We build research robots to order, and the university labs we sell to keep asking for the same thing: a bird-legged walking robot that is just a pelvis and two legs, on which they can try their own gait control. I'd like one we can offer as our own, about ten a year. It's a premium machine. Cost matters less than surviving student use and being repairable, but each order has to stand on its own.

It will work indoors on dry, level floors. Keep it under 35 kg so two people can lift it. It should be no wider than 600 mm when standing, and no taller than 1.5 m with its legs stretched, so it fits our safety frame with slings above it. It may step on the spot to keep its balance. From its normal stance it has to lift a foot 350 mm under itself, swing a leg 15 degrees outward and turn it 15 degrees either way. A bad landing puts 600 N on one foot. I want at least 40 mm of give in the leg at that load, and the controller needs to know how hard the foot is pushing. Each lifting point must take 600 N too.

Run it at 48 V. Reckon on 250 W average and 1.1 hours on a charge, from our 54.6 V, 4 A chargers with XT90 plugs. I want a stop button on top that kills the drives but leaves the computer running. A customer should be able to take one leg off with hand tools and send it to us. It will also be shown at open days, so cover the works in our red and make the feet look like children's trainers.

The designer's answer:

**What a landing does to a bird's leg**

I aim for 30.6 kg, which weighs 300 N, so the 600 N landing is twice the weight on one foot. In the normal stance the thigh leans 44 degrees forward, the shin 36.5 back and the tarsus (the long bone above the foot) 48 forward. The hock then lies 254 mm behind the knee, and the ankle 261 mm ahead of the hock. These levers size nearly everything below the hip.

**A hock without a motor**

A motor on the hock would have to hold 600 × 0.261 = 157 N m. That is a second knee drive, half a metre below the hip, where it costs most in every swing. Instead, a rod, 484 mm between its ball centres, runs from the hip's pitch axis to the tarsus's heel and closes a four-bar with thigh and shin. Over the knee's 125 degrees the tarsus turns only about 16 against the thigh, so the knee alone sets the distance from hip to ankle, from 370 to 996 mm.

With the full load on the toe, 61 mm ahead of the ankle, the rod pulls 600 × 0.322 / 0.125 = 1.5 kN. M8 rod ends rated at 10 kN carry that easily.

The foot does need a motor. At the ankle it would be 820 mm from the hip. Next to the hock it is 610 mm away and has about half the swing inertia. A 56 mm crank and a rod parallel to the tarsus pass its torque down one to one.

**Springs that also weigh the step**

A rigid leg would put the landing straight into the gears. I hinge the shin on the knee lever and hold it with a leaf spring. With the springs bent, the load turns the shin about this pivot with about 220 N m, which is 2.3 kN at the leaf's tip, 96 mm away.

A unidirectional glass-epoxy strip, 48 × 8 mm and 115 mm free, gives 14 mm at 2300 × 115 / 512 = 517 MPa, against a strength of 1000. Fatigue, also at the root's screw holes, is still to be tested. A steel leaf of equal stiffness would be 4.6 mm thick and see about 1,560 MPa, past the yield of most spring steel.

The tip must slide as it bends, so it runs between two crowned acetal shoes. A second leaf, 10 mm thick, forms the heel and takes the long rod's pull. Together they shorten the leg by an estimated 55 mm. Encoders on the spring pivot and the hock show the deflection, and so the force.

**Five drives, each against its load**

Each drive is a frameless motor with a strain wave gear. A 10:1 planetary gear at the knee would ask its motor for about 18 N m peak, five times what this 70 mm motor gives.

- **Roll:** on one leg, an 8.6 kg pelvis and an 11 kg free leg hang off the hip: 9.81 × (8.6 × 0.135 + 11 × 0.27) = 41 N m, and about 43 as the leg's drives sit further out. The 50:1 drive gives 46 rated and 127 peak, so its heating needs a test.
- **Yaw:** turning a loaded foot on the spot takes about 300 × 0.8 × 0.044 = 11 N m, and dragging it round the yaw axis, 90 mm behind the ankle, 300 × 0.8 × 0.09 = 22. The drive gives 18 rated and 52 peak.
- **Pitch:** the ankle stands 90 mm ahead of the hip, so one leg takes 300 × 0.09 = 27 N m. It gets the roll drive.
- **Knee:** with rigid springs the lever is 236 mm, so 600 N asks 142 N m. With the springs bent I reckon on 170, and on 86 for standing on one leg. The 80:1 drive gives 75 rated and 178 peak, so long one-legged standing will heat it and needs a time limit, yet to be measured.
- **Foot:** the whole weight on the heel's back edge, 121 mm behind the ankle, is 36 N m, all that the drive gives at its peak. A harder heel strike turns the foot flat, and 600 N there asks 73 N m. That stays open: unless the gear proves to survive being driven back, the heel must be shortened or the drive enlarged, though it would sit low on the leg.

Roll and pitch torque both tilt the yaw bearing. At both peaks that is √(127² + 127²) = 180 N m, and its 40 × 65 × 10 crossed roller bearing holds 276 at rest.

**Links that are gear housings**

A separate gearbox would add a second wall round every gear. So beam, yaw housing, thigh and tarsus head are bored for the output bearing and circular spline themselves. In the large drives, sixteen M4 × 55 screws clamp bearing cap, link, spline and motor housing in one stack.

Every driven joint ends on a made stop. Roll, pitch and knee meet buffered 10 mm pins, yaw has a tooth between lugs, and the foot has two small buffered pins. The drives creep to these stops after switching on and count from there, so they need no output encoders.

**Feet for a smooth floor**

The rubber sole is crowned across at 400 mm radius. With the leg splayed 3 degrees it stands on a line 21 mm off centre and not on its edge. The trainer's upper is a thin shell round an aluminium keel and carries no load.

**Ten sets a year**

Dies would never pay, so the links are milled from 7075, or 6061 for beam and keel. This asks for cutter radii in the inside corners and few setups. Pins, shafts, rods and metal caps are turned, and flat clamps are laser-cut. Shin and tarsus are bought carbon tubes, bonded into their fittings and dowelled so that the pivots stay parallel. The covers are printed in PA12 and painted, with walls of about 2 to 2.5 mm. Only the soles need a mould, a simple one for rubber.

Motors, gears, bearings, rod ends, leaf strips, battery and computer are bought.

**Power and cables**

A 48 V, 8 Ah pack holds 384 Wh. One of 6 Ah would hold 288, enough for 288 / 250 = 1.15 hours when new, but 1.1 hours with a fifth of the capacity gone take 250 × 1.1 / 0.8 = 344 Wh. The larger cells cost 0.6 kg and a deeper shell. The stop button opens a contactor in the drive rail. The computer and the drivers' logic are fed ahead of it, so the joints keep their counts. A chopper with a 4.7 ohm resistor takes braking energy from 56.5 V, which is 56.5² / 4.7 = 680 W.

The cables to pitch and knee lie in bights under the yaw cap, which pay out 120 mm for the 113 that the thigh takes. A 222 mm loop passes the knee, which takes about 200 when folded. From there the foot's lead runs inside the shin tube.

**Building it, and taking a leg off**

The output and motor groups are built first and go into their links. Each leg is then finished and wired on the bench. Four M5 screws and two dowels fix it to its roll plate. Its three cables plug in under the roll cap and the front shell, which both close last. A leg comes off in the reverse order with hex keys.

**Against the brief**

- Mass under 35 kg: met on the estimate of 30.6 kg; to be weighed.
- Width under 600 mm: met, about 500 over the thigh covers.
- Height under 1.5 m, legs stretched: met, 996 + 73 + 80 + 187 = 1,336 mm.
- Foot lift of 350 mm: met, about 450 straight below the hip, with the knee fully folded and the thigh close to its stop.
- Swing and turn of 15 degrees: met, 17 outward from the stance and 22 either way.
- 600 N on one foot: to be tested, and open on the heel's back edge. The knee has only 8 N m in hand, and the foot holds level only if the load lands no more than 36 / 600 = 60 mm ahead of or behind the ankle.
- Give of 40 mm: to be tested; 55 estimated.
- Ground force for the controller: provided; accuracy to be tested.
- 600 N on each lifting ring: met, with about 25 MPa of bending in the ring and 300 N on each of its two M6 screws. The beam's M5 eye bolts aren't worked out for it and must be marked so.
- 48 V, 250 W, 1.1 hours: met, 384 / 250 = 1.5 hours with a new pack, and 0.8 × 384 / 250 = 1.2 hours with a fifth of its capacity gone.
- Charger: met, 13 cells × 4.2 = 54.6 V, with an XT90 lead at the hip.
- Stop button, leg removal and trainers: met.
- Red covers: met, from the roll caps down to the hock covers; the exact shade must be asked of the firm that sells the robot.
- Student use and repair: the drives unscrew from their links; falls and wear are to be tested.
- Cost: not worked out; it must be before the first order, as each has to pay for itself.

Some weak spots stay open. There are no brakes, so the robot folds when power is cut and must hang from its rings when parked. It mustn't fall on anyone, so a label round the main switch forbids running it unless both rings hang in slings short enough to catch the pelvis. Even without slack that catch can reach 2 × 300 = 600 N, perhaps on one ring, and slack takes it past that, so the slings need shock absorbers and the rings have to be tested in a real drop. A leg rolled inward alone meets the other leg before its stop. The controller must also keep out of three corners of the combined joint ranges: the thigh far back with the knee deeply folded, the thigh high while rolled or turned right in, and the last 2 degrees of forward pitch with the knee slightly folded. Students' programs won't know these limits, so the robot's computer must watch the joints' angles and speeds, and override any command that would carry a leg past them. That guard isn't in the model yet, and no robot is delivered without it.

design.py (build123d, millimetres) builds the pieces and their assembly, and ends with product, the parts list, where each made piece names the folder of its shop programs. Its other words: bodies: what moves as one, the first standing still; joins: how the copies of a body hold; joints: a tree, each at 0 in the pose drawn; stops: copies that meet at the end of a range; loops: pins that close a linkage; couples: gears, screws, belts and cables; springs: their two ends; cables: drawn only; order: each copy with the way it comes from, and how far; show: about six seconds of the product at work; yearly: how many are made in a year; spec: the ratings, loads, sizes and flows of such a product; drives: what moves each axis; balances: it walks, flies, swims or balances. Part 1 of 4:

FILE: design.py
"""A bird-legged electric biped: a pelvis and two legs with five drives each.

Link frames of the right leg: X runs along the link, Y is its front, Z is the joint's axis and points outward.
Drive frames: the output face lies on z = 0 and the motor at +Z. The left leg is the right one's mirror image.
"""

import math
from collections import defaultdict
from functools import cache, partial
from types import SimpleNamespace

from build123d import *


# ---- Skeleton
HIP_X = 135  # each yaw axis from the middle
HIP_DROP = 80  # roll axis down to pitch axis
THIGH = 120
PIVOT = (66, 41)  # spring pivot from the knee
HOCK = (430, 10)  # hock from the spring pivot
HOCK_ON_TARSUS = (-51, 50)  # hock from the foot drive
TARSUS = 345  # foot drive to ankle
CRANK = 56
ANKLE_H = 73  # ankle over the sole's tread
HEEL_TURN = 152  # heel spring against the tarsus tube, degrees
HEEL_EYE = (195, 21)  # that ball, along the heel spring and behind the foot drive
LONG_ROD_Z, FOOT_ROD_Z = -42, -20  # upper ball of the long rod, and the foot rod, inside the leg's plane

# ---- Pose, degrees from plumb, forward and outward positive
SPLAY, THIGH_ANGLE, SHIN_ANGLE, TARSUS_ANGLE = 3, 44, -36.5, 48

# ---- Fits
PLAY = 0.04  # goes on a pilot's bore, or comes off the pilot
NIP, RING_UNDER = 0.08, 0.05  # crossed roller rings come 0 to 0.075 narrow and are drawn 0.05 so; their seats are 0.08 short, so every ring is clamped
SEAT = 0.01  # goes on a pin for a ball bearing (k5), and comes off its bore (N7)
REAMED = 0.02  # dowel holes: under size to hold, over size to slip
PIN_SLIP = 0.05  # where a dowel only passes through
GLUE = 0.05  # on the diameter of a bonded stator, rotor or magnet
TUBE_GLUE = 0.2
LEAD = 0.5  # lead-in chamfers
BLEND = 6  # milled inside corners
PILOT = 1.5  # depth of pilots on bearings and output flanges
PITCH = {2.5: 0.45, 3: 0.5, 4: 0.7, 5: 0.8, 6: 1, 8: 1.25}
CLEAR = {2.5: 2.9, 3: 3.4, 4: 4.5, 5: 5.5, 6: 6.6, 8: 9}
HEAD = {2.5: 4.5, 3: 5.5, 4: 7, 5: 8.5, 6: 10, 8: 13}  # ISO 4762
WALL = 2.5  # printed covers


# ---- Drives
def drive_sizes(**sizes):
    """One size of drive, with the levels that follow from its stack: z from the output face, t from the motor's foot."""
    d = SimpleNamespace(**sizes)
    d.z_cap = d.flange_t + 0.5
    d.z_bearing = d.z_cap + d.cap_t
    d.z_nip = d.z_bearing + NIP
    d.z_house = d.z_bearing + PILOT
    d.z_disc = d.z_bearing + d.roller_w
    d.z_cup = d.z_disc + d.disc_t
    d.disc_d, d.disc_bore = round(d.roller_pcd - 2), d.boss_bore + 0.5
    d.z_spline = d.z_cup + d.set_l - d.spline_w - d.hub_h
    d.z_motor = d.z_spline + d.spline_w
    d.z_back = d.z_motor - d.skirt - (0 if d.cap_pcd else 0.2)
    d.t_ball_top = d.t_ball + d.ball_w
    d.t_boss = d.t_ball_top + 1.2
    d.t_rotor_top = d.t_stack + d.stack + 2
    d.t_top = d.t_stack + d.stack + d.winding + 2.5
    d.t_magnet = d.t_top - 2.4
    d.z_board = d.z_motor + d.t_top
    return d


BOARD_T = 1.6
MAGNET_D, MAGNET_H, MAGNET_EDGE = 6, 2.5, 0.3  # its chamfered edge leads it into its seat
DRIVER = SimpleNamespace(name="Driver board", d=84, pcd=76, screw=3, lead_r=27.5, lead_d=1.8, post=9, socket_r=26, turn=0)
FOOT_DRIVER = SimpleNamespace(name="Foot driver board", d=62, pcd=55, screw=2.5, lead_r=21, lead_d=1.4, post=7.5, socket_r=22, turn=180)
BOARD_ANGLES, COVER_ANGLES, LEAD_ANGLES, SOCKET_ANGLES = (0, 120, 240), (60, 180, 300), (-24, 0, 24), (150, 210)
BUS_SOCKETS, FOOT_SOCKET = [(-31, 13), (-31, -13)], (-3.5, -13)  # on the large driver
HEAT_ANGLES, HEAT_LEAD = (232, 241), 0.6  # leads of the thermistor in each winding
TRUNK_D, PLUG_HOLE = 6, 12  # a drive's power pair with its three bus cores, and a hole that passes their plugs

# A drive's ratings are the lesser of its gear's and of its motor's through that gear, which passes on 70 to 75%.
# The roll drive takes 43 N m on one leg. pins: the two dowels of the flexspline, as diameter, length, circle and depth in the hub.
LARGE = drive_sizes(  # roll and pitch
    name="Hip", kit="Hip", board=DRIVER, ratio=50, rated=46, peak=127, speed=420, gear="high-torque type, 51 N m, peak 127",
    flange_d=62, flange_t=7, out_pcd=52, out_m=5, out_l=12, dowel=5, dowel_l=12, dowel_r=26, land_d=45, seal_d=52, cap_d=94, cap_t=4.5,
    roller_id=40, roller_od=65, roller_w=10, roller_pcd=52, roller=3.8, disc_t=2.5, ring_t=3,
    size=25, spline_d=85, spline_w=10, tie_pcd=75, tie_n=16, tie_m=4, tie_l=55, cap_pcd=None, set_l=37, teeth_d=63.5,
    boss_d=40, boss_bore=20, boss_pcd=30, boss_n=8, boss_m=6, boss_l=20, pins=(4, 16, 34, 8.5), hub_d=25.1, hub_h=5.2, shaft=11, key=(4, 10, 2.5, 1.8),
    stator_d=70, stack=18, winding=5, gap_d=51, rotor_bore=40, rim=2,
    skirt=3, skirt_d=91, relief_d=27, neck_d=34, t_floor=4, t_stack=10, t_ball=9, ball_id=12, ball_od=24, ball_w=10, spacer_d=15,
    bore_clip=(1.2, 25.2, 4.4, 2.6), shaft_clip=(1, 10.5, 3.3, 1.8),
    motor="1.25 N m, peak 3.5, 48 V, wound for 3500 rpm", grams=(210, 84, 126, 161, 113, 113, 93, 67, 19))
# The knee takes 43 N m standing on both legs, 86 on one, 97 in a step and 68 rms in walking.
# A landing of 600 N asks 170 for a moment, which its motor holds (210) and its gear bears (332).
KNEE = drive_sizes(**vars(LARGE) | dict(  # the large drive with another gear set and winding
    kit="Knee", ratio=80, rated=75, peak=178, speed=360, gear="high-torque type, 82 N m, peak 178", motor="1.25 N m, peak 3.5, 48 V, wound for 4800 rpm"))
# Roll and pitch torque both tilt the yaw bearing, so it is as large as theirs (276 N m at rest) and has a ring of screws of its own.
MEDIUM = drive_sizes(  # yaw
    name="Yaw", kit="Yaw", board=DRIVER, ratio=50, rated=18, peak=52, speed=480, gear="25 N m, peak 56",
    flange_d=54, flange_t=6, land_d=45, seal_d=52, cap_d=77, cap_t=4.5, cap_pcd=71, cap_l=12, motor_l=40, motor_sunk=4,
    roller_id=40, roller_od=65, roller_w=10, roller_pcd=52, roller=3.8, disc_t=2.5, ring_t=2,
    size=20, spline_d=70, spline_w=7.5, tie_pcd=62, tie_n=12, tie_m=3, tie_l=16, set_l=33.5, teeth_d=50.8,
    boss_d=32, boss_bore=16, boss_pcd=24, boss_n=8, boss_m=5, boss_l=20, pins=(3, 12, 27, 5.5), hub_d=20.9, hub_h=4.7, shaft=9, key=(3, 10, 1.8, 1.4),
    stator_d=60, stack=10, winding=4.5, gap_d=43, rotor_bore=33, rim=1.8,
    skirt=3, skirt_d=84, relief_d=24, neck_d=30, t_floor=11.5, t_stack=17, t_ball=8, ball_id=12, ball_od=24, ball_w=10, spacer_d=15,
    bore_clip=(1.2, 25.2, 4.4, 2.6), shaft_clip=(1, 8.6, 3.3, 1.7),
    motor="0.5 N m, peak 1.4, 48 V, wound for 4000 rpm", grams=(130, 56, 84, 68, 72, 54, 93, 67, 19))
SMALL = drive_sizes(  # foot
    name="Foot", kit="Foot", board=FOOT_DRIVER, ratio=100, rated=10, peak=36, speed=450, gear="high-torque type, 10 N m, peak 36",
    flange_d=37, flange_t=4.5, out_pcd=22, out_m=3, out_l=8, dowel=2.5, dowel_l=8, dowel_r=16, land_d=28, seal_d=None, cap_d=58, cap_t=3.5,
    roller_id=25, roller_od=36, roller_w=5, roller_pcd=30.5, roller=2, disc_t=2, ring_t=1.5,
    size=14, spline_d=50, spline_w=6, tie_pcd=44, tie_n=8, tie_m=3, tie_l=40, cap_pcd=None, set_l=28.5, teeth_d=35.56,
    boss_d=23, boss_bore=11, boss_pcd=17, boss_n=6, boss_m=4, boss_l=12, pins=(3, 8, 18.5, 3.5), hub_d=14.6, hub_h=4, shaft=6, key=(2, 8, 1.2, 1),
    stator_d=50, stack=8, winding=4, gap_d=35, rotor_bore=26, rim=1.6,
    skirt=2.5, skirt_d=62, relief_d=19, neck_d=24, t_floor=5.5, t_stack=10.5, t_ball=6.5, ball_id=10, ball_od=19, ball_w=7, spacer_d=11.5,
    bore_clip=(1, 20, 4.1, 2.2), shaft_clip=(0.7, 5.7, 2.7, 1.3),
    motor="0.25 N m, peak 0.7, 48 V, wound for 7500 rpm", grams=(45, 18, 27, 40, 44, 33, 10, 8, 8))
SEAL_W = 4

# ---- Ranges and their end stops, against which each drive also finds its zero
ROLL_RANGE, YAW_RANGE, PITCH_RANGE, KNEE_RANGE, FOOT_RANGE = 20, 22, (-50, 80), (-76, 49), (-40, 70)  # roll and pitch from plumb, the rest from the pose
POST, BUFFER, BUFFER_GRIP = (10, 40), (18, 20), 0.97  # roll, pitch and knee: a hardened pin in a polyurethane buffer, which round fingers meet
ROLL_POST_OUT, THIGH_POST_OUT = 20, 22.5
POST_ASIDE = THIGH / 2 * math.tan(math.radians(sum(PITCH_RANGE) / 2))  # the thigh's post lies behind its middle, so one yoke serves both legs
POST_R = math.hypot(THIGH / 2, POST_ASIDE)
FINGER_AT, FINGER_R, FINGER_ROOT, FINGER_T = 52, 6.5, (30, 12), 8
FINGER_LEAD = math.degrees(math.acos((POST_R**2 + FINGER_AT**2 - (FINGER_R + BUFFER[0] / 2) ** 2) / (2 * POST_R * FINGER_AT)))  # from post to finger, as they touch
ROLL_POST_TURN = ROLL_RANGE + FINGER_LEAD  # inward from the top
YAW_TOOTH, YAW_TOOTH_TOP, YAW_LUG, YAW_LUG_R, YAW_LUG_LOW = 28, 3, 18, 33, -2  # yaw: a tooth on the yoke between two lugs on the bearing cap, in degrees
ANKLE_POST, ANKLE_BUFFER, ANKLE_POST_BACK = (6, 24), (10, 14), 13  # foot: two buffered pins in the keel meet the ankle fitting's neck

# ---- Pelvis: X across, Y up from the roll axes, Z forward from the roll outputs
ROLL_FACE = 54  # roll outputs ahead of the yaw axes
BARREL_R = 48
BEAM = [(48, -74), (74, -BARREL_R), (HIP_X, -BARREL_R), (HIP_X, 0), (118, 0), (118, 98), (72, 98), (58, 143)]  # right half
BAY = [(40, -68), (72, -30), (72, 84), (54, 114)]  # electronics bay, right half
WEB = 6
SHELL_W, SHELL_BACK, SHELL_TOP, SHELL_LOW, SHELL_BELLY, SHELL_R = 100, -95, 139, -57, -77, 11
SHELL_SCREW_Z, SHELL_SCREW_LEVELS = -1, (-57, 109)  # on both sides of the battery shell
SHELL_BLOCK, SHELL_BLOCK_L, SHELL_BLOCK_R = 12, 22, 3.5  # these screws go into four blocks, each sunk in the beam's back
SHELL_BLOCKS = [(side * (SHELL_W / 2 - WALL - SHELL_BLOCK / 2), y) for side in (-1, 1) for y in SHELL_SCREW_LEVELS]
NOSE_Z, NOSE_R = 118, 16  # front shell, with room for the battery's plug and the bend of its lead
NOSE_SCREWS = [(side * x, y) for side in (-1, 1) for x, y in ((77, -42), (42, 127))]
TRUNKS, TRUNK_Z = [(45, 60), (30, 69), (15, 78)], 65  # each side's sockets on the power board with where their cables leave the shell, and the sockets' level
CHARGE_SOCKET, CHARGE_D, CHARGE_PLUG, CHARGE_PLUG_AT = (42, -8), 8, (21, 11, 30), (187, -16, 131)
TRUNK_PORT_W, TRUNK_GROMMET_T, TRUNK_SLIT, TRUNK_LIP, GROMMET_GRIP = 10, 6, 1, 1.5, 0.04
STOP_Z, STOP_DISH = -14, (42, 9)
RING_X, RING_Y, RING_OD, RING_ID, RING_T, RING_EDGE = 103, 153, 68, 42, 12, 5
RING_TAB, RING_FOOT, RING_SCREWS = 26, 64, (72, 89)
EYE_X, EYE_Z, EYE_OD, EYE_WIRE = 46, 24, 23, 4.5
BATTERY, BATTERY_Y, BATTERY_PAD, BATTERY_GAP = (84, 136, 98), 18, 3, 2.1  # 26 cells across, in nested rows of 6, 5, 6, 5 and 4; the strap squeezes the foam pad by 30%
STRAP_W, STRAP_T, STRAP_R, STRAP_FLANGE, STRAP_PITCH = 40, 2.5, 2.5, 18, 22
STOP_HOLE, BATTERY_HOLE, BATTERY_SLOT, BATTERY_LEAD = (-32, 93), (35, 93), (18, 11), 7  # the slot passes an XT60 plug, 15.5 x 8.1
UNIT_FLANGE = 3  # mounting plates of computer, contactor and inertial unit
COMPUTER, COMPUTER_Y, COMPUTER_HOLES = (104, 64, 28), 50, (116, 50)
POWER, POWER_Y, POWER_HOLES, STANDOFF = (120, 64), -2, (112, 36), 40
BATTERY_SOCKET, STOP_SOCKET, CONTACTOR_SOCKET, COIL_SOCKET, IMU_SOCKET = (15, -11), (-40, -8), -17, -42, 36  # on the power board
SWITCH_AT, SWITCH_SOCKET = (0, 92), (45, -21)  # main switch in the front shell, and its socket on the power board
ENABLE_SOCKET, BRAKE_SOCKET = (10.5, 9), (-54, 4)  # on the power board
MAIN_FUSE, COMPUTER_PEG = (-5, -8.5), (0, 27.3)  # pegs of the fuse holder and the Micro-Fit socket
CONTACTOR, CONTACTOR_AT, CONTACTOR_HOLES = (34, 34, 30), (-18, -16), 44
IMU, IMU_AT, IMU_HOLES = (26, 26, 12), (26, -16), 34
RESISTOR, RESISTOR_Y, RESISTOR_HOLES = (48, 16, 16), -56, 56

# ---- Hip
YAW_FACE = 56  # yaw output over the pitch axis
LINK_T = 11  # a link's floor on a large output
PAD_T, PAD_W, PAD_SCREWS_Y, PAD_SCREW_INSET = 11, 106, 47, 7  # yaw housing's pad on the roll plate
YAW_STEP = 29  # where the yaw housing widens
YAW_CAP_Z, YAW_CAP_R, YAW_LOBE_X, YAW_LOBE_R = 83, 45.5, 44, 35
YAW_CAP = [(0, 0, 0), (9, 0, 0), (18, 0, 0), (26, 2, 0), (33, 7, 0.5), (39, 15, 1), (44, 24, 1.5), (48.5, 34, 3), (52.5, 44, 5.5),
           (55.5, 53, 9.5), (57.3, 61, 14.5), (58, 68, 20)]  # height, drawn in at the inner side, and all round
YAW_PORT_X, YAW_PORT_Z = 3, (104, 113, 122)  # three cables come in at the front
LOOM_D, LOOM_TOPS = 14, [(57, -15), (57, 15)]  # the sleeved pitch and knee cables hang from the cap's lobe
ROLL_CAP_Z = (80, 122)  # 26 mm clear over the board for the mated plugs
HIP_FACE = -12  # pitch and knee outputs from the leg's plane
CUP_R, CUP_BORE, CUP_RIM = 47, 86, -5  # yoke and knee lever
NECK_LOW, NECK_SHOULDER = 51, 58
ROD_SPACER_D, ROD_SPACER_SEAT = 18, 18.3

# ---- Thigh
WAIST, WAIST_R, BAND_Z = 30, 14, 22
COVER_SEAM, COVER_STEP, COVER_TOP, COVER_W, COVER_CORNER, COVER_EDGE = 40, 58, 106, 100, 40, 20
LOOM_Z, LOOM_PORTS, PORT_BOSS = 70, [(-16, 54), (28, 51)], 18  # on the cover's top: ahead of the hip's axis, and above it
SHIN_LOOM_D, FOOT_LEAD_D, SENSOR_D = 10, 4, 2.5
SHIN_LOOM_PORT, SENSOR_PORT, KNEE_PORTS_LOW = 11, -12, 55  # on the cover's bottom, ahead of the knee's axis and below it
KNEE_LOOP, SENSOR_LOOP = [(60, 28, 103, 1, -0.9, 0), (72, -5, 78, -0.4, -0.5, -1)], [(34, 8, 70, 1, -0.4, -0.2), (40, -24, 42, -0.3, -0.6, -1)]  # where both hang, on the shin
COVER_VENTS, COVER_VENT = (-7, 0, 7), (3, 38, 46)  # in the cover's floor on both sides of the waist

# ---- Shin and tarsus
FORK_IN, FORK_OUT, FORK_R = 14, 23, 22  # the spring pivot's and the hock's forks
LUG_W, LUG_R, LUG_BOSS, LUG_PLAY = 24, 18, 23, 0.05
PIN_D, PIN_HEAD, PIN_TIP, PIVOT_BUSH = 15, (19, 1.5), 24.5, (17, 9, 23, 1)  # bush: outside, length, flange and its thickness
BUSH_END = FORK_IN + PIVOT_BUSH[1] - PIVOT_BUSH[3]
PIN_FLAT, PIN_SCREW, PIN_LEAD, HEAD_GAP = (6, 0.5), (5, 10), 0.8, 0.1  # a set screw in the lug bears on the pin's flat
SHIN_SCREW_TURN, HOCK_SCREW_TURN = -90, 50
CAP_PCD, CAP_T, RED_CAP_T, CAP_PILOT, CAP_BORE, CAP_ROOM = 35, 3, 8, 28, 24, 1
ENCODER, ENCODER_OFF, ENCODER_ROOM, ENCODER_Z = (28, 12), 6.5, 20, 6.1  # a strip with its socket at the cap's rim
TUBE_PIN = (3, 8)  # a dowel clocks each fitting on its tube
HEAD_PIN, FORK_PIN, SOCKET_PIN, ANKLE_TUBE_PIN = 70, 66, 60, 42  # each from its fitting's axis
SPRING_W, CLAMP_T, BAR_W, BAR_PITCH = 48, 5, 12, 34
KNEE_SPRING, KNEE_SEAT, KNEE_SPRING_T, KNEE_ROOT = (6, 178), 70, 8, 41  # ends, seat, thickness and root length on the knee lever
KNEE_ROOT_HOLES = [(x, z) for x in (14, 39) for z in (-14, 14)]
SLEEVE_D, SLEEVE_PLAY, TIP_SLIDE = 7, 0.2, (-2, 5.5)  # the knee spring's tip slides on two sleeves as it bends
ROCKER_W, ROCKER_T, ROCKER_R, ROCKER_PLAY = 16, 3, 40, 0.1  # between two shoes, which rock with its slope
KNEE_ARM_R, KNEE_SHOULDER = 26, (61, 14, 12)  # place and radius of the lever's shoulder, which is the folded leg's stop
BRIDGE_R, BRIDGE_Y = 50.5, 31  # the lever's bridge swings round the knee's barrel
SHIN_TUBE, TARSUS_TUBE = (40, 37), (30, 27)
HEAD_D, HEAD_FROM, HEAD_TUBE, HEAD_TO, HEAD_PORT = 48, 24, 48, 90, 38
PORT_D, PORT_BUSH, HOLLOW_D = 12, 7, 34  # cable ways
COLLAR_D, COLLAR_T, COLLAR_EAR, COLLAR_EAR_W, SLIT = 49, 12, 44, 22, 3
FORK_SLOT, FORK_BLOCK, FORK_PORT, FORK_TUBE, FORK_TO = 30, 33, 40, 47, 86
FOOT_FACE, FOOT_BARREL_R = -34, 30
HEEL_SPRING, HEEL_SEAT, HEEL_SPRING_T, HEEL_ROOT, HEEL_BLOCK = (24, 178), 24, 10, 46, 16
HEEL_ROOT_HOLES = [(x, z) for x in (33, 61) for z in (-16, 16)]
HEEL_THREAD = 11  # depth of their blind threads in the block
CLAMP_WINDOW = (28, 12)
CLEVIS_T, CLEVIS_L, CLEVIS_SLOT, CLEVIS_OUT, CLEVIS_R, CLEVIS_NECK = 12, 18, 17, 14, 9, 5
SOCKET_D, SOCKET_ROOT, SOCKET_TUBE, SOCKET_TO = 36, 38, 41, 78
TARSUS_COVER_Z, TARSUS_COVER_TIP, TARSUS_COVER_OPEN = (27, 41), 24, 9
CRANK_T, CRANK_R, CRANK_TIP, CRANK_BOSS = 6, 24, 10, 12
ROD_D = 12
ROD_END = {8: (12, 9, 24, 15.88, 42, 25), 6: (9, 6.75, 20, 12.7, 36, 22)}  # ball width, eye width, eye, ball, length, thread
ROD_THREAD_IN = {8: 16, 6: 14}
THIN_NUT = {8: (13, 4), 6: (10, 3)}  # ISO 4035
LOCK_NUT = {3: (5.5, 2.4, 4), 5: (8, 4.7, 6.2), 8: (13, 6.8, 9.2)}  # ISO 10511: across flats, hexagon, height

# ---- Stop button, to its maker's sizes: collar, head, nut and contact blocks
STOP_D, STOP_COLLAR, STOP_HEAD, STOP_RISE, STOP_TRAVEL, STOP_PANEL = 16, (20, 5), (30, 14), 27, 4, 2
STOP_THREAD, STOP_NUT, STOP_DEEP, STOP_BLOCK = 9.5, (20, 4), 28, (8.8, 17.8)

# ---- Main switch, to its maker's sizes
SWITCH_D, SWITCH_HEAD, SWITCH_KEY, SWITCH_TRAVEL = 16, (18, 2), (12, 2.8), 2.5
SWITCH_THREAD, SWITCH_NUT, SWITCH_DEEP, SWITCH_TABS = 15, (18, 3), 26, 7
SLING_LABEL = (84, 22, 0.5)  # round the switch's head, on the flat above the vents

# ---- Foot
ANKLE_PIN, ANKLE_LUG_W, ANKLE_R, ANKLE_NECK, ANKLE_TUBE, ANKLE_TO = 10, 14, 12, 20, 26, 62
ANKLE_EAR, ANKLE_EAR_W, ANKLE_EAR_L, ANKLE_SCREW = 29, 15, 12, 23.5
BUSH = (12, 6, 18, 1)  # outside, length, flange and its thickness
ANKLE_HEAD, ANKLE_PIN_SCREW = (14, 1.5), (4, 6)
KEEL_W, KEEL_HEEL, KEEL_TOE, KEEL_LOW, KEEL_SLOT, KEEL_SCREWS = 26, -95, 66, 56, 24, (-76, -6, 36)
SOLE_T, SOLE_CROWN, SOLE_FLOOR, TREAD_PITCH = 19, 400, 5, 14
SOLE_BUSH = (7, 4.2, 12, 1.5)  # outside, length, flange and its thickness: squeezes the sole's floor by 16%
SOLE = [(0, -84, 37), (0, 36, 42), (0, 62, 33)]  # heel, ball and toe circles
SHOE = [(-117, 9, 33), (-113, 18, 37), (-104, 27, 39), (-86, 33.5, 40), (-60, 34.5, 42), (-34, 35.5, 48), (-8, 36.5, 58),
        (16, 38, 64), (36, 38.5, 60), (54, 36, 45), (70, 29.5, 31), (82, 21, 23), (90, 9, 15)]  # along, half width, height
SHOE_OPENING, SHOE_OPENING_W, TONGUE = (-108, 39), 56, (40, 92, 34)  # tongue: place, height, width
HEEL_COUNTER, PULL_TAB, OVERLAY = (-40, 20), (14, 21, 31), 0.8  # counter: front end and height; tab: width, foot and top

# ---- Frames of the right leg
ACROSS = Plane.XZ  # extrudes along -Y; its x and y are the piece's X and Z
ALONG = Plane.YZ  # extrudes along X; its x and y are the piece's Y and Z


def link(frame, spot=(0, 0), angle=0, z=0):
    return frame * Pos(*spot, z) * Rot(0, 0, angle)


def leg_frames(roll_z):
    f = SimpleNamespace(pelvis=Plane((0, ROLL_FACE, roll_z), x_dir=(-1, 0, 0), z_dir=(0, 1, 0)).location)
    upright = Pos(HIP_X, 0, roll_z)
    tilted = upright * Rot(0, -SPLAY, 0)
    forward = Plane((0, ROLL_FACE, 0), x_dir=(0, 0, -1), z_dir=(0, 1, 0)).location
    f.roll_case, f.roll = upright * forward, tilted * forward
    f.yoke = tilted * Pos(0, 0, -HIP_DROP)
    f.yaw = link(f.yoke, z=YAW_FACE)
    f.hip = f.yoke * Plane(x_dir=(0, 0, -1), z_dir=(1, 0, 0), origin=(0, 0, 0)).location
    f.thigh = link(f.hip, angle=THIGH_ANGLE)
    f.knee = link(f.thigh, (THIGH, 0), SHIN_ANGLE - THIGH_ANGLE)
    f.shin = link(f.knee, PIVOT)
    f.hock = link(f.shin, HOCK)
    f.tarsus = link(link(f.hock, angle=TARSUS_ANGLE - SHIN_ANGLE), (-HOCK_ON_TARSUS[0], -HOCK_ON_TARSUS[1]))
    f.heel = link(f.tarsus, angle=HEEL_TURN)
    f.crank = link(f.tarsus, angle=-90, z=FOOT_FACE)
    f.ankle = link(f.tarsus, (TARSUS, 0))
    f.foot = link(f.ankle, angle=-TARSUS_ANGLE)
    f.sole = f.foot * Plane((ANKLE_H, 0, 0), x_dir=(0, 0, 1), z_dir=(-1, 0, 0)).location
    return f


ROLL_Z = SOLE_CROWN - (leg_frames(0).sole * Pos(0, 0, SOLE_CROWN)).position.Z  # the crowned soles touch the floor
FRAME = leg_frames(ROLL_Z)
HOCK_TURN = math.degrees(math.atan2(HOCK_ON_TARSUS[1], HOCK_ON_TARSUS[0]))
HEEL_PIN = (CRANK * math.sin(math.radians(TARSUS_ANGLE)), -CRANK * math.cos(math.radians(TARSUS_ANGLE)))  # on the foot
LONG_ROD = (link(FRAME.heel, HEEL_EYE).position - link(FRAME.hip, z=LONG_ROD_Z).position).length
KNEE_FINGER = 180 + sum(PITCH_RANGE) / 2 + THIGH_ANGLE - SHIN_ANGLE - KNEE_RANGE[1] - FINGER_LEAD  # on the knee lever
HEEL_BAR_X = HEEL_SPRING[1] - BAR_W / 2 - 1
KNEE_BAR_X = PIVOT[0] + HEAD_TO + COLLAR_T / 2
PAD_X = ROLL_FACE - LINK_T
PAD_LEVELS = (MEDIUM.z_house + PAD_SCREW_INSET, (MEDIUM.z_house + MEDIUM.z_back) / 2, MEDIUM.z_back - PAD_SCREW_INSET)  # screw, dowel, screw
STRAP_SCREWS = [(x * STRAP_PITCH / 2, BATTERY_Y + y * (BATTERY[1] / 2 + STRAP_FLANGE - 6)) for x in (-1, 1) for y in (-1, 1)]
RESISTOR_SCREWS = [(side * RESISTOR_HOLES / 2, RESISTOR_Y) for side in (-1, 1)]
BAY_Z, TRUNK_LEVEL = LARGE.z_house + WEB, LARGE.z_back + TRUNK_PORT_W / 2
SHIN_TUBE_L, TARSUS_TUBE_L = HOCK[0] - FORK_TUBE - HEAD_TUBE, TARSUS - ANKLE_TUBE - SOCKET_TUBE
HIP_TOP = Plane((0, 0, LOOM_Z), x_dir=(0, 0, 1), z_dir=(-1, 0, 0)).rotated((0, 0, -THIGH_ANGLE))  # on the thigh: Y ahead, Z up
KNEE_TOP = Plane((THIGH, 0, LOOM_Z), HIP_TOP.x_dir, HIP_TOP.z_dir)


# ---- Sketches and features
def polar(radius, angles):
    return [(radius * math.cos(math.radians(a)), radius * math.sin(math.radians(a))) for a in angles]


def bolt_circle(pcd, count, start=0):
    return polar(pcd / 2, [start + k * 360 / count for k in range(count)])


def grid(centre, span):
    return [(centre[0] + i * span[0] / 2, centre[1] + j * span[1] / 2) for i in (-1, 1) for j in (-1, 1)]


def pair(centre, pitch):
    return [(centre[0], centre[1] + j * pitch / 2) for j in (-1, 1)]


def discs(d, *spots):
    with BuildSketch() as sketch:
        with Locations(*(spots or [(0, 0)])):
            Circle(d / 2)
    return sketch.sketch


def patch(x0, x1, y0, y1, radius=0):
    with BuildSketch() as sketch:
        with Locations(((x0 + x1) / 2, (y0 + y1) / 2)):
            RectangleRounded(abs(x1 - x0), abs(y1 - y0), radius) if radius else Rectangle(abs(x1 - x0), abs(y1 - y0))
    return sketch.sketch


def outline(corners, radius=0):
    """A polygon, anticlockwise, with its corners rounded."""
    with BuildSketch() as sketch:
        Polygon(*corners, align=None)
        if radius:
            fillet(sketch.vertices(), radius)
    return sketch.sketch


def sector(radius, start, end):
    with BuildSketch() as sketch:
        with BuildLine():
            arc = CenterArc((0, 0), radius, start, end - start)
            Polyline(arc @ 1, (0, 0), arc @ 0)
        make_face()
    return sketch.sketch


def both_halves(half):
    return [*half, *[(-x, y) for x, y in reversed(half)]]


def belt(*wheels):
    """The outline of a belt drawn anticlockwise round circles (x, y, radius); radius 0 is a sharp corner."""
    normals = [math.atan2(b[1] - a[1], b[0] - a[0]) - math.acos((a[2] - b[2]) / math.dist(a[:2], b[:2])) for a, b in zip(wheels, wheels[1:] + wheels[:1])]
    on = lambda w, angle: (w[0] + w[2] * math.cos(angle), w[1] + w[2] * math.sin(angle))
    with BuildSketch() as sketch:
        with BuildLine():
            for k, wheel in enumerate(wheels):
                come, go = normals[k - 1], normals[k]
                if wheel[2]:
                    ThreePointArc(on(wheel, come), on(wheel, come + (go - come) % math.tau / 2), on(wheel, go))
                Line(on(wheel, go), on(wheels[(k + 1) % len(wheels)], go))
        make_face()
    return sketch.sketch


def blended(sketch, radius=BLEND):
    """The sketch with its sharp inside corners rounded for the cutter."""
    face = sketch.faces()[0]
    covered = lambda v: sum(face.is_inside((v.X + x, v.Y + y, 0)) for x, y in bolt_circle(0.4, 36, 3))
    return Sketch([face.fillet_2d(radius, [v for v in face.vertices() if covered(v) > 19])])


def finger_tip(angle):
    return (*polar(FINGER_AT, [angle])[0], FINGER_R)


def finger(angle):
    return belt((*polar(FINGER_ROOT[0], [angle])[0], FINGER_ROOT[1]), finger_tip(angle))


def section(*corners):
    """Half a section through a round piece, from (r, z) corners; a third number chamfers that corner."""
    points = []
    for before, here, after in zip(corners[-1:] + corners[:-1], corners, corners[1:] + corners[:1]):
        spot = Vector(here[:2])
        points += [spot + (Vector(other[:2]) - spot).normalized() * here[2] for other in (before, after)] if len(here) > 2 else [spot]
    points = [p for p, q in zip(points, points[1:] + points[:1]) if (p - q).length > 1e-6]
    with BuildSketch(Plane.XZ) as sketch:
        Polygon(*points, align=None)
    return sketch.sketch


def pad(sketch, z0, z1, on=Plane.XY, mode=Mode.ADD):
    extrude(on.offset(z0).location * sketch, amount=z1 - z0, dir=on.z_dir, mode=mode)


def pocket(sketch, z0, z1, on=Plane.XY):
    pad(sketch, z0, z1, on, Mode.SUBTRACT)


def turn(*corners, on=Plane.XY, mode=Mode.ADD):
    revolve(on.location * section(*corners), axis=Axis(on.origin, on.z_dir), mode=mode)


def drill(spots, d, z0, z1, on=Plane.XY):
    pocket(discs(d, *spots), z0, z1, on)


def tap(spots, m, z0, z1, on=Plane.XY):
    """Blind threads from z0 to z1, with the core hole two pitches deeper."""
    drill(spots, m, z0, z1, on)
    drill(spots, round(m - PITCH[m], 1), z1, z1 + math.copysign(2 * PITCH[m], z1 - z0), on)


def ream(spots, d, z0, z1, on=Plane.XY):
    """Blind holes that hold a dowel, with the pilot hole a little deeper."""
    drill(spots, d - REAMED, z0, z1, on)
    drill(spots, d - 0.2, z1, z1 + math.copysign(1, z1 - z0), on)


def counterbore(spots, m, z0, seat, z1, on=Plane.XY):
    drill(spots, HEAD[m] + 0.5, z0, seat, on)
    drill(spots, CLEAR[m], seat, z1, on)


def socket(d, mouth, floor, on=Plane.XY, lead=LEAD):
    """A bore with a lead-in chamfer."""
    inward = math.copysign(lead, floor - mouth)
    turn((0, mouth), (d / 2 + lead, mouth), (d / 2, mouth + inward), (d / 2, floor), (0, floor), on=on, mode=Mode.SUBTRACT)


def at(x, y, on=Plane.XY):
    return Plane(on.from_local_coords((x, y, 0)), on.x_dir, on.z_dir)


def tie_screws(d):
    return bolt_circle(d.tie_pcd, d.tie_n)


def cap_screws(d):
    """A cap with screws of its own leaves out the three that would lie over the yoke."""
    return [xy for k, xy in enumerate(bolt_circle(d.cap_pcd, 12)) if k % 4] if d.cap_pcd else tie_screws(d)


def motor_screws(d):
    return bolt_circle(d.board.pcd, 6, 30)


def cup_pins(d):
    return bolt_circle(d.pins[2], 2, 180 / d.boss_n)


def gear_seat(d, on=Plane.XY):
    """What makes a link the housing of a drive: seats for output bearing and circular spline, the cup's room, screw holes."""
    shoulder, ledge = d.roller_pcd / 2 + 1.5, d.z_cup - 0.7
    room = max(shoulder, round(d.teeth_d / 2 + 1.2))
    turn((0, d.z_house), (d.roller_od / 2 + LEAD, d.z_house), (d.roller_od / 2, d.z_house + LEAD), (d.roller_od / 2, d.z_disc), (shoulder, d.z_disc),
         (shoulder, ledge), (room, ledge), (room, d.z_spline), (d.spline_d / 2, d.z_spline), (d.spline_d / 2, d.z_back - LEAD),
         (d.spline_d / 2 + LEAD, d.z_back), (0, d.z_back), on=on, mode=Mode.SUBTRACT)
    if d.cap_pcd:
        tap(bolt_circle(d.cap_pcd, 12), d.tie_m, d.z_house, d.z_cap + d.cap_l + 1, on)
        tap(tie_screws(d), d.tie_m, d.z_spline, d.z_motor - d.tie_l - 1, on)
        tap(motor_screws(d), d.tie_m, d.z_back, d.z_board - d.motor_sunk - d.motor_l - 1, on)
    else:
        drill(tie_screws(d), CLEAR[d.tie_m], d.z_house, d.z_spline, on)


def output_screws(d):
    return bolt_circle(d.out_pcd, 6, 30)


def output_seat(d, thick, on=Plane.XY):
    """Where a link sits on a drive's output: pilot, six sunk screws and a dowel."""
    socket(d.flange_d + PLAY, PILOT, 0, on)
    counterbore(output_screws(d), d.out_m, -thick, -thick / 2, 0, on)
    drill([(d.dowel_r, 0)], d.dowel + REAMED, -thick, 0, on)


def journal(d):
    """Corners of an output's seal land, bearing journal and flexspline pilot."""
    tip = d.z_cup + 2.5
    return [(d.land_d / 2, d.flange_t), (d.land_d / 2, d.z_nip, LEAD), (d.roller_id / 2, d.z_nip), (d.roller_id / 2, d.z_disc, LEAD),
            ((d.boss_bore - PLAY) / 2, d.z_disc), ((d.boss_bore - PLAY) / 2, tip, LEAD), (0, tip)]


def cup_boss_t(d):
    return 0.084 * d.teeth_d


def flexspline_threads(d, on=Plane.XY):
    inside = d.boss_l - d.ring_t - cup_boss_t(d) - d.disc_t
    tap(bolt_circle(d.boss_pcd, d.boss_n), d.boss_m, d.z_disc, d.z_disc - math.ceil(inside + 1.5 * PITCH[d.boss_m]), on)
    ream(cup_pins(d), d.pins[0], d.z_disc, d.z_disc - d.pins[3], on)


def fork_bores(spot):
    """Bush seats, cap pilots and cap threads in both cheeks of a fork."""
    for side in (-1, 1):
        socket(CAP_PILOT, side * FORK_OUT, side * BUSH_END, at(*spot), 0.3)
        drill([spot], PIVOT_BUSH[0], side * BUSH_END, side * FORK_IN)
        drill(bolt_circle(CAP_PCD, 3), 3, side * FORK_OUT, side * FORK_IN, at(*spot))


def lug_bosses(spot, screw_turn):
    """The faces that run on the bushes' flanges, chamfered to lead into the fork; the pin's bore, and its set screw's thread."""
    half = FORK_IN - PIVOT_BUSH[3] - LUG_PLAY
    turn((0, -half), (LUG_BOSS / 2, -half, 0.4), (LUG_BOSS / 2, half, 0.4), (0, half), on=at(*spot))
    for side in (-1, 1):
        socket(PIN_D, side * half, 0, at(*spot))
    drill([(0, 0)], PIN_SCREW[0], 0, LUG_R + 1, Plane(link(Location(), spot, screw_turn) * ALONG.location))


def tube_pin_hole(x, radius, y=0):
    drill([(x, y)], TUBE_PIN[0] - REAMED, 0, radius)


def cover_posts(board, angles, floor, top, on=Plane.XY):
    """Hollow posts that stand on a driver board and take the cover's screws; the cover's outside trims them."""
    pad(discs(board.post, *polar(board.pcd / 2, angles)), floor, top, on)


def cover_wells(board, angles, floor, top, on=Plane.XY):
    counterbore(polar(board.pcd / 2, angles), board.screw, top, floor + 3, floor, on)


def mirrored(make):
    """The left-hand piece to a right-hand one."""
    return mirror(make(), about=Plane.XZ)


# ---- Drives: made pieces
def make_output_hub(d):
    with BuildPart() as hub:
        turn((0, 0), (d.flange_d / 2, 0, LEAD), (d.flange_d / 2, d.flange_t), *journal(d))
        flexspline_threads(d)
        if d.out_pcd > d.land_d:
            drill(output_screws(d), d.out_m, 0, d.flange_t)
        else:
            tap(output_screws(d), d.out_m, 0, 6)
        drill([(d.dowel_r, 0)], d.dowel - REAMED, 0, d.flange_t)
    return hub.part


def make_bearing_cap(d):
    """It is screwed down on the link, and nips the bearing's outer ring. The yaw drive's carries the lugs of that joint's stops."""
    bore, pilot = (d.seal_d or d.roller_pcd + 1.5) / 2, (d.roller_od + PLAY) / 2
    with BuildPart() as cap:
        turn((bore, d.z_cap, LEAD), (d.cap_d / 2, d.z_cap, 0 if d.cap_pcd else LEAD), (d.cap_d / 2, d.z_house, LEAD), (pilot, d.z_house, LEAD), (pilot, d.z_nip), (bore, d.z_nip))
        drill(cap_screws(d), CLEAR[d.tie_m], d.z_cap, d.z_house)
        if d.cap_pcd:
            for start in (YAW_TOOTH / 2 + YAW_RANGE, -YAW_TOOTH / 2 - YAW_RANGE - YAW_LUG):
                pad(sector(d.cap_d / 2, start, start + YAW_LUG) - discs(2 * YAW_LUG_R), YAW_LUG_LOW, d.z_cap)
    return cap.part


def make_clamp_disc(d):
    with BuildPart() as disc:
        pad(discs(d.disc_d) - discs(d.disc_bore), 0, d.disc_t)
        drill(bolt_circle(d.boss_pcd, d.boss_n), CLEAR[d.boss_m], 0, d.disc_t)
        drill(cup_pins(d), d.pins[0] + PIN_SLIP, 0, d.disc_t)
    return disc.part


def make_washer_ring(d):
    with BuildPart() as ring:
        pad(discs(d.boss_d + 2) - discs(d.boss_bore - 3), 0, d.ring_t)
        drill(bolt_circle(d.boss_pcd, d.boss_n), CLEAR[d.boss_m], 0, d.ring_t)
    return ring.part


def make_motor_housing(d):
    stator, coils, seat, lip = (d.stator_d + GLUE) / 2, d.stator_d / 2 - d.rim + 1, (d.ball_od - SEAT) / 2, d.ball_od / 2 - 1.5
    groove, slot, relief = d.bore_clip[1] / 2, d.t_ball - d.bore_clip[0] - 0.1, math.ceil(d.teeth_d / 2 + 0.5)
    pilot, roof = (d.spline_d + PLAY) / 2, d.tie_m + 0.5 if d.cap_pcd else 1  # over the heads of the spline's screws, or over the wave generator
    hub_room = [(seat, d.hub_h + 0.8, 0.3), (d.relief_d / 2, d.hub_h + 0.8), (d.relief_d / 2, roof)] if d.relief_d > d.ball_od else [(seat, roof, LEAD)]
    under = [(pilot, roof)] if d.cap_pcd else [(relief, roof), (relief, 0), (pilot, 0)]
    flare = [(d.skirt_d / 2, 2), (d.board.d / 2, 2 + (d.skirt_d - d.board.d) / 2)] if d.skirt_d > d.board.d else []
    with BuildPart() as housing:
        turn((pilot, -d.skirt, LEAD), (d.skirt_d / 2, -d.skirt, LEAD), *flare, (d.board.d / 2, d.t_top, LEAD), (stator, d.t_top, LEAD),
             (stator, d.t_stack), (coils, d.t_stack), (coils, d.t_floor), (d.neck_d / 2, d.t_floor), (d.neck_d / 2, d.t_boss), (lip, d.t_boss),
             (lip, d.t_ball_top), (seat, d.t_ball_top), (seat, d.t_ball), (groove, d.t_ball), (groove, slot), (seat, slot), *hub_room, *under)
        inside = d.z_cap + d.tie_l - d.z_motor + 1.5 * PITCH[d.tie_m]
        if d.cap_pcd:
            counterbore(motor_screws(d), d.tie_m, d.t_top, d.t_top - d.motor_sunk, -d.skirt)
        elif d.tie_pcd + d.tie_m < 2 * coils:
            drill(tie_screws(d), d.tie_m, 0, d.t_floor)
        else:
            tap(tie_screws(d), d.tie_m, 0, math.ceil(2 * inside) / 2)
        tap(bolt_circle(d.board.pcd, 6), d.board.screw, d.t_top, d.t_top - 7.5)
    return housing.part


def key_place(d):
    """The keyway's floor, under the middle of the wave generator."""
    return Plane((0, d.shaft / 2 - d.key[2], (d.hub_h - d.spline_w) / 2), x_dir=(0, 0, 1), z_dir=(0, 1, 0))


def key_outline(d):
    with BuildSketch() as sketch:
        SlotOverall(d.key[1], d.key[0])
    return sketch.sketch


def make_rotor_shaft(d):
    r, groove, slot = (d.shaft - 0.02) / 2, d.shaft_clip[1] / 2, -d.spline_w - d.shaft_clip[0] - 0.1
    seat, drum, rim, nose = (d.ball_id + SEAT) / 2, (d.rotor_bore - GLUE) / 2, d.t_rotor_top + 1.5, MAGNET_D / 2 + 3
    with BuildPart() as shaft:
        turn((0, slot - 1.5), (r, slot - 1.5, LEAD), (r, slot), (groove, slot), (groove, -d.spline_w), (r, -d.spline_w), (r, d.t_ball + 0.2),
             (seat, d.t_ball + 0.2, 0.3), (seat, d.t_ball_top), (d.spacer_d / 2, d.t_ball_top), (d.spacer_d / 2, d.t_boss + 0.8),
             (drum, d.t_boss + 0.8, LEAD), (drum, d.t_rotor_top), (drum + 1.5, d.t_rotor_top), (drum + 1.5, rim, 0.3), (nose, rim),
             (nose, d.t_magnet, 0.3), (0, d.t_magnet))
        drill([(0, 0)], MAGNET_D + GLUE, d.t_magnet, d.t_magnet - MAGNET_H)
        pocket(key_outline(d), 0, d.key[0], key_place(d))
    return shaft.part


def make_rotor_spacer(d):
    with BuildPart() as spacer:
        pad(discs(d.spacer_d) - discs(d.shaft + 0.1), 0, d.t_ball - d.hub_h)
    return spacer.part


def make_driver_board(board):
    with BuildPart() as pcb:
        pad(discs(board.d), 0, BOARD_T)
        drill(bolt_circle(board.pcd, 6), board.screw + 0.2, 0, BOARD_T)
        drill(polar(board.lead_r, LEAD_ANGLES), board.lead_d + 0.2, 0, BOARD_T)
        drill(polar(board.lead_r, HEAT_ANGLES), HEAT_LEAD + 0.2, 0, BOARD_T)
    return pcb.part


# ---- Pelvis
def battery_slot(grow=0):
    long, wide = (size / 2 + grow for size in BATTERY_SLOT)
    return patch(-long, long, -wide, wide, 3.5 + grow)


def make_battery_grommet():
    """Slit; it goes round the lead and into the beam once the plug is through"""
    with BuildPart() as grommet:
        pad(battery_slot(GROMMET_GRIP) - discs(BATTERY_LEAD) - patch(0, BATTERY_SLOT[0], -TRUNK_SLIT / 2, TRUNK_SLIT / 2), 0, WEB)
    return grommet.part


def block_outline(grow=0):
    half = SHELL_BLOCK / 2 + grow
    return patch(-half, half, -half, half, SHELL_BLOCK_R + grow)


def make_shell_block():
    """It stands in its seat at z = 0, screwed from the bay; the shell's screw goes in across it."""
    with BuildPart() as block:
        pad(block_outline(), 0, -SHELL_BLOCK_L)
        tap([(0, 0)], 4, 0, -9)
        drill([(0, SHELL_SCREW_Z - LARGE.z_house - PILOT)], 4, -SHELL_BLOCK, SHELL_BLOCK, ALONG)
    return block.part


def make_pelvis_beam():
    back, front = LARGE.z_house, LARGE.z_back
    with BuildPart() as beam:
        pad(blended(outline(both_halves(BEAM)) + discs(2 * BARREL_R, (-HIP_X, 0), (HIP_X, 0)), 10), back, front)
        pocket(outline(both_halves(BAY), BLEND + 2), front, BAY_Z)
        pocket(patch(-34, 34, BAY[-1][1] + 8, BEAM[-1][1] - 5, BLEND), front, BAY_Z)
        for side in (-1, 1):
            gear_seat(LARGE, at(side * HIP_X, 0))
            ream(polar(POST_R, [90 + side * ROLL_POST_TURN]), POST[0], back, back + POST[1] - ROLL_POST_OUT, at(side * HIP_X, 0))
            pocket(patch(side * RING_X - RING_TAB / 2 - 0.1, side * RING_X + RING_TAB / 2 + 0.1, RING_FOOT - 1, RING_Y, 4), back, back + RING_T)
            tap([(side * RING_X, y) for y in RING_SCREWS], 6, back + RING_T, back + RING_T + 15)
            tap([(side * EYE_X, EYE_Z)], 5, -BEAM[-1][1], -BEAM[-1][1] + 12, ACROSS)
        for xy in SHELL_BLOCKS:
            pocket(Pos(*xy) * block_outline(0.1), back, back + PILOT)
        drill(SHELL_BLOCKS, CLEAR[4], back, BAY_Z)
        drill([STOP_HOLE], PLUG_HOLE, back, BAY_Z)
        pocket(Pos(*BATTERY_HOLE) * battery_slot(), back, BAY_Z)
        drill(STRAP_SCREWS + pair(CONTACTOR_AT, CONTACTOR_HOLES), 4, back, BAY_Z)
        drill(grid((0, COMPUTER_Y), COMPUTER_HOLES) + grid((0, POWER_Y), POWER_HOLES) + pair(IMU_AT, IMU_HOLES) + RESISTOR_SCREWS, 3, back, BAY_Z)
        tap(NOSE_SCREWS, 3, front, front - 8)
    return beam.part


def shell_body(inset):
    """The battery shell's outside, or with an inset its room; the belly slopes down toward the beam."""
    side = [(SHELL_LOW + inset, SHELL_BACK + inset), (SHELL_TOP - inset, SHELL_BACK + inset), (SHELL_TOP - inset, LARGE.z_house), (SHELL_BELLY + inset, LARGE.z_house)]
    with BuildPart() as body:
        pad(outline(side), inset - SHELL_W / 2, SHELL_W / 2 - inset, ALONG)
        fillet([e for e in body.edges() if e.center().Z < LARGE.z_house - 1], SHELL_R - inset)
    return body.part


def make_battery_shell():
    top, (dish, sunk) = at(0, STOP_Z, ACROSS), STOP_DISH
    room = shell_body(WALL)
    with BuildPart() as shell:
        add(shell_body(0))
        add(room, mode=Mode.SUBTRACT)
        turn((0, -SHELL_TOP + 1), (dish / 2 + WALL, -SHELL_TOP + 1), (dish / 2 + WALL, -SHELL_TOP + sunk + 2, 4), (0, -SHELL_TOP + sunk + 2), on=top)
        turn((0, -SHELL_TOP), (dish / 2, -SHELL_TOP), (dish / 2, -SHELL_TOP + sunk, 3), (0, -SHELL_TOP + sunk), on=top, mode=Mode.SUBTRACT)
        drill([(0, 0)], STOP_D + 0.2, -SHELL_TOP, -SHELL_TOP + 2 * sunk, top)  # 16 mm panel button
        near, far, wall = BATTERY[0] / 2 + 0.2, LARGE.z_house - 0.8 * BATTERY[2], SHELL_W / 2 - 1
        rib = outline([(near, far), (wall, far), (wall, LARGE.z_house - 2), (near + 4, LARGE.z_house - 2), (near, LARGE.z_house - 12)])
        for y in (BATTERY_Y - BATTERY[1] / 4, BATTERY_Y + BATTERY[1] / 4):  # ribs centre the battery
            for half in (rib, rib.mirror(Plane.YZ)):
                pad(half, -y - WALL / 2, -y + WALL / 2, ACROSS)
        drill([(y, SHELL_SCREW_Z) for y in SHELL_SCREW_LEVELS], CLEAR[4], -SHELL_W, SHELL_W, ALONG)
    return shell.part


def nose_body(inset):
    with BuildPart() as body:
        rounded = outline(both_halves(BAY), NOSE_R)
        pad(Sketch([Face(rounded.wire().offset_2d(BLEND - inset))]), LARGE.z_back, NOSE_Z - inset)
        fillet(body.edges().group_by(Axis.Z)[-1], NOSE_R - inset)
    return body.part


def trunk_port(grow=0):
    """A slot along Y for the three cables of one leg."""
    wide, half = TRUNK_PORT_W / 2 + grow, TRUNKS[2][1] - TRUNKS[1][1] + TRUNK_PORT_W / 2 + grow
    return patch(-wide, wide, -half, half, 2 + grow)


def make_trunk_grommet():
    """Slit, so that it goes round cables that have their plugs on"""
    places = [y - TRUNKS[1][1] for _, y in TRUNKS]
    with BuildPart() as grommet:
        pad(trunk_port(GROMMET_GRIP), 0, TRUNK_GROMMET_T)
        drill([(0, y) for y in places], TRUNK_D, 0, TRUNK_GROMMET_T)
        for y in places:
            pocket(patch(0, TRUNK_PORT_W, y - TRUNK_SLIT / 2, y + TRUNK_SLIT / 2), 0, TRUNK_GROMMET_T)
    return grommet.part


def trunk_notch(grow):
    """The slot on its side, open down to the shell's rim."""
    slot = Pos(TRUNKS[1][1], TRUNK_LEVEL) * Rot(0, 0, 90) * trunk_port(grow)
    box = slot.bounding_box()
    return (slot + patch(box.min.X, box.max.X, LARGE.z_back, box.center().Y)) & patch(0, BEAM[-1][1], LARGE.z_back, NOSE_Z)


def make_front_shell():
    outside, room = nose_body(0), nose_body(WALL)
    with BuildPart() as shell:
        add(outside)
        for x, y in NOSE_SCREWS:
            pad(belt((x, y, 5), (0.8 * x, 0.8 * y, 7)), LARGE.z_back, LARGE.z_back + 3)
        add(room, mode=Mode.SUBTRACT)
        drill(NOSE_SCREWS, CLEAR[3], LARGE.z_back, LARGE.z_back + 3)
        # Each leg's grommet stands on the beam in a notch with two lips, so the shell lifts off with all cables plugged in
        wall, inner = BAY[1][0] + BLEND + 1, BAY[1][0] + BLEND + 1 - TRUNK_GROMMET_T
        for side in (-1, 1):
            pad(trunk_notch(WALL), side * (inner - TRUNK_LIP), side * (wall + TRUNK_LIP), ALONG)
            pocket(trunk_notch(0), side * inner, side * wall, ALONG)
        pocket(trunk_notch(-TRUNK_LIP), -HIP_X, HIP_X, ALONG)
        drill([CHARGE_SOCKET], PLUG_HOLE, NOSE_Z - 2 * WALL, NOSE_Z)
        drill([SWITCH_AT], SWITCH_D + 0.2, NOSE_Z - 2 * WALL, NOSE_Z)  # 16 mm panel button
        for k in range(7):  # vents
            pocket(patch(-36, 36, 10 * k + 14, 10 * k + 18, 1.9), NOSE_Z - 2 * WALL, NOSE_Z)
    return shell.part


def make_battery_pad():
    with BuildPart() as mat:
        pad(patch(-BATTERY[0] / 2 + 2, BATTERY[0] / 2 - 2, -BATTERY[1] / 2 + 2, BATTERY[1] / 2 - 2, 3), 0, BATTERY_PAD)
    return mat.part

def make_battery_strap():
    """A hat section; z = 0 is the beam's web, Y runs across the battery."""
    half, deep, t = BATTERY[1] / 2, BATTERY[2] + BATTERY_GAP, STRAP_T
    inside = [(half + STRAP_FLANGE, 0), (half, 0), (half, -deep)]
    outside = [(half + t, -deep - t), (half + t, -t), (half + STRAP_FLANGE, -t)]
    with BuildPart() as strap:
        with BuildSketch(ALONG) as hat:
            Polygon(*inside, *[(-y, z) for y, z in reversed(inside)], *[(-y, z) for y, z in reversed(outside)], *outside, align=None)
            corner = lambda y, z: [v for v in hat.vertices() if abs(abs(v.X) - y) < 0.01 and abs(v.Y - z) < 0.01]
            fillet(corner(half, -deep) + corner(half + t, -t), STRAP_R)
            fillet(corner(half, 0) + corner(half + t, -deep - t), STRAP_R + t)
        extrude(amount=STRAP_W / 2, both=True)
        drill([(x, y - BATTERY_Y) for x, y in STRAP_SCREWS], CLEAR[4], 0, -t)
    return strap.part


def make_lifting_ring():
    with BuildPart() as ring:
        pad(blended(discs(RING_OD) + patch(-RING_TAB / 2, RING_TAB / 2, RING_FOOT - RING_Y, 0, 4.5), 10) - discs(RING_ID), 0, RING_T)
        fillet([e for e in ring.edges().filter_by(GeomType.CIRCLE) if abs(e.radius - RING_ID / 2) < 0.01], RING_EDGE)
        ends = ring.faces().filter_by(Plane.XY)
        fillet([e for face in ends for e in face.outer_wire().edges()], RING_EDGE - 1)
        drill([(0, y - RING_Y) for y in RING_SCREWS], CLEAR[6], 0, RING_T)
    return ring.part


def make_power_board():
    with BuildPart() as pcb:
        pad(patch(-POWER[0] / 2, POWER[0] / 2, -POWER[1] / 2, POWER[1] / 2), 0, BOARD_T)
        drill(grid((0, 0), POWER_HOLES), 3.2, 0, BOARD_T)
        drill([MAIN_FUSE], 2.4, 0, BOARD_T)
        drill([COMPUTER_PEG], 3, 0, BOARD_T)
    return pcb.part


# ---- Hip
def pad_spots(levels):
    """Places on the roll plate, from their heights on the yaw housing."""
    return [(HIP_DROP - YAW_FACE - z, side * PAD_SCREWS_Y) for z in levels for side in (-1, 1)]


def make_roll_plate():
    """X points down. The finger on top and the inner shoulder meet the beam's post."""
    low, edge, hub, shoulder = HIP_DROP - YAW_FACE - MEDIUM.z_house - 5, PAD_W / 2 - 5, LARGE.flange_d / 2 + 4, 180 - 2 * ROLL_POST_TURN
    with BuildPart() as plate:
        pad(blended(belt((0, 0, hub), (low, edge, 5), finger_tip(shoulder), (0, 0, hub), finger_tip(-shoulder), (low, -edge, 5)) + finger(180)), -LINK_T, PILOT)
        output_seat(LARGE, LINK_T)
        drill(pad_spots(PAD_LEVELS[::2]), 5, -LINK_T, PILOT)
        drill(pad_spots(PAD_LEVELS[1:2]), 4 - REAMED, -LINK_T, PILOT)
    return plate.part


def make_yaw_housing():
    """X points forward, to the roll plate."""
    d, plate = MEDIUM, patch(PAD_X - PAD_T, PAD_X, -PAD_W / 2, PAD_W / 2)
    with BuildPart() as housing:
        pad(blended(discs(d.cap_d) + plate), d.z_house, d.z_back)
        pad(blended(discs(d.skirt_d) + plate), YAW_STEP, d.z_back)
        gear_seat(d, Plane.XY.rotated((0, 0, 90)))
        drill([(side * PAD_SCREWS_Y, z) for side in (-1, 1) for z in PAD_LEVELS[::2]], CLEAR[5], PAD_X, PAD_X - PAD_T, ALONG)
        drill([(side * PAD_SCREWS_Y, PAD_LEVELS[1]) for side in (-1, 1)], 4 + REAMED, PAD_X, PAD_X - PAD_T, ALONG)
    return housing.part


def link_cup(on):
    """The shallow cup of yoke and knee lever, which hides a large drive's screw heads."""
    pocket(discs(CUP_BORE), PILOT, CUP_RIM - HIP_FACE, on)
    output_seat(LARGE, LINK_T, on)


def make_hip_yoke():
    """The yaw drive's output and the pitch drive's abutment in one: Z is the yaw axis, X points outward."""
    d, inner, yaw = MEDIUM, HIP_FACE - LINK_T, Plane.XY.offset(YAW_FACE)
    neck, swing = d.flange_d / 2, (PITCH_RANGE[1] - PITCH_RANGE[0]) / 2 + FINGER_LEAD
    with BuildPart() as yoke:
        pad(blended(discs(2 * CUP_R) + patch(-neck, neck, 0, NECK_SHOULDER), 10), inner, CUP_RIM, ALONG)
        pad(blended(discs(2 * CUP_R) + finger(swing - 90) + finger(-swing - 90)), inner, inner + FINGER_T, ALONG)
        pad(blended(discs(2 * neck) + sector(d.cap_d / 2, -YAW_TOOTH / 2, YAW_TOOTH / 2), 5.5) & patch(0, d.cap_d, -neck, neck), NECK_LOW, YAW_FACE + YAW_TOOTH_TOP)
        pad(patch(inner, 0, -neck, neck), NECK_LOW, NECK_SHOULDER)
        pad(discs(2 * neck) & patch(inner, neck, -neck, neck), NECK_LOW, YAW_FACE + d.flange_t)
        turn((0, d.flange_t), *journal(d), on=yaw)
        flexspline_threads(d, yaw)
        link_cup(Plane((HIP_FACE, 0, 0), x_dir=(0, 0, -1), z_dir=(1, 0, 0)))
        socket(ROD_SPACER_SEAT, inner, inner + PILOT, ALONG)
        drill([(0, 0)], 8, inner, HIP_FACE, ALONG)
    return yoke.part


def make_rod_spacer():
    """Sets the long rod's upper ball off the yoke; the cone lets the eye tilt."""
    length = HIP_FACE - LINK_T + PILOT - LONG_ROD_Z - ROD_END[8][0] / 2
    with BuildPart() as spacer:
        turn((4.1, 0), (ROD_SPACER_D / 2 - 3, 0), (ROD_SPACER_D / 2, 3), (ROD_SPACER_D / 2, length, LEAD), (4.1, length))
    return spacer.part


def yaw_cap_body(inset):
    """Egg-shaped in plan, and falling away toward the pelvis so that the hip can roll."""
    levels = []
    for height, inner, around in YAW_CAP:
        main, lobe = YAW_CAP_R - inset - around - inner * 0.13, YAW_LOBE_R - inset - around
        centre = min(-YAW_CAP_R + inset * (1 + inner / 100) + inner + main, YAW_LOBE_X - 6)
        levels.append(Pos(0, 0, YAW_CAP_Z + height * (1 - inset / YAW_CAP[-1][0])) * belt((centre, 0, min(main, lobe + (YAW_LOBE_X - centre) / 3)), (YAW_LOBE_X, 0, lobe)))
    with BuildPart() as body:
        loft(levels)
    return body.part


def make_right_yaw_cap():
    outside, room, floor, top = yaw_cap_body(0), yaw_cap_body(WALL), MEDIUM.z_board + BOARD_T, YAW_CAP_Z + YAW_CAP[-1][0]
    with BuildPart() as posts:
        cover_posts(DRIVER, COVER_ANGLES, floor, top)
        pad(patch(YAW_LOBE_X - 14, 2 * YAW_LOBE_X, -YAW_CAP_R, YAW_CAP_R) - discs(DRIVER.d + 1), YAW_CAP_Z - 1, YAW_CAP_Z + WALL)  # the lobe's floor
    with BuildPart() as cap:
        add(outside)
        add(room - posts.part, mode=Mode.SUBTRACT)
        cover_wells(DRIVER, COVER_ANGLES, floor, top)
        drill(LOOM_TOPS, PLUG_HOLE, YAW_CAP_Z, YAW_CAP_Z + WALL)
        port, seat = at(YAW_PORT_X, YAW_PORT_Z[1], ACROSS), TRUNK_GROMMET_T - YAW_CAP_R  # the plugs pass first, and the grommet is pressed in after them
        pad(trunk_port(WALL), -YAW_CAP_R, seat + 2 * TRUNK_LIP, port)
        pocket(trunk_port(), -YAW_CAP_R - 1, seat, port)
        pocket(trunk_port(-TRUNK_LIP), seat, -20, port)
    return cap.part


def make_roll_cap():
    (low, top), r, floor = ROLL_CAP_Z, DRIVER.d / 2 + 0.4, LARGE.z_board + BOARD_T
    with BuildPart() as cap:
        pad(discs(2 * (r + WALL)), low, top)
        fillet(cap.edges().group_by(Axis.Z)[-1], 3)
        pocket(discs(2 * r), low, top - WALL)
        cover_posts(DRIVER, COVER_ANGLES, floor, top - 1)
        cover_wells(DRIVER, COVER_ANGLES, floor, top)
        drill(polar(DRIVER.socket_r, SOCKET_ANGLES), PLUG_HOLE, top - WALL, top)
    return cap.part


# ---- Thigh
def figure_eight(radius, grow=0):
    return blended(discs(2 * (radius + grow), (0, 0), (THIGH, 0)) + patch(0, THIGH, -WAIST - grow, WAIST + grow), WAIST_R - grow)
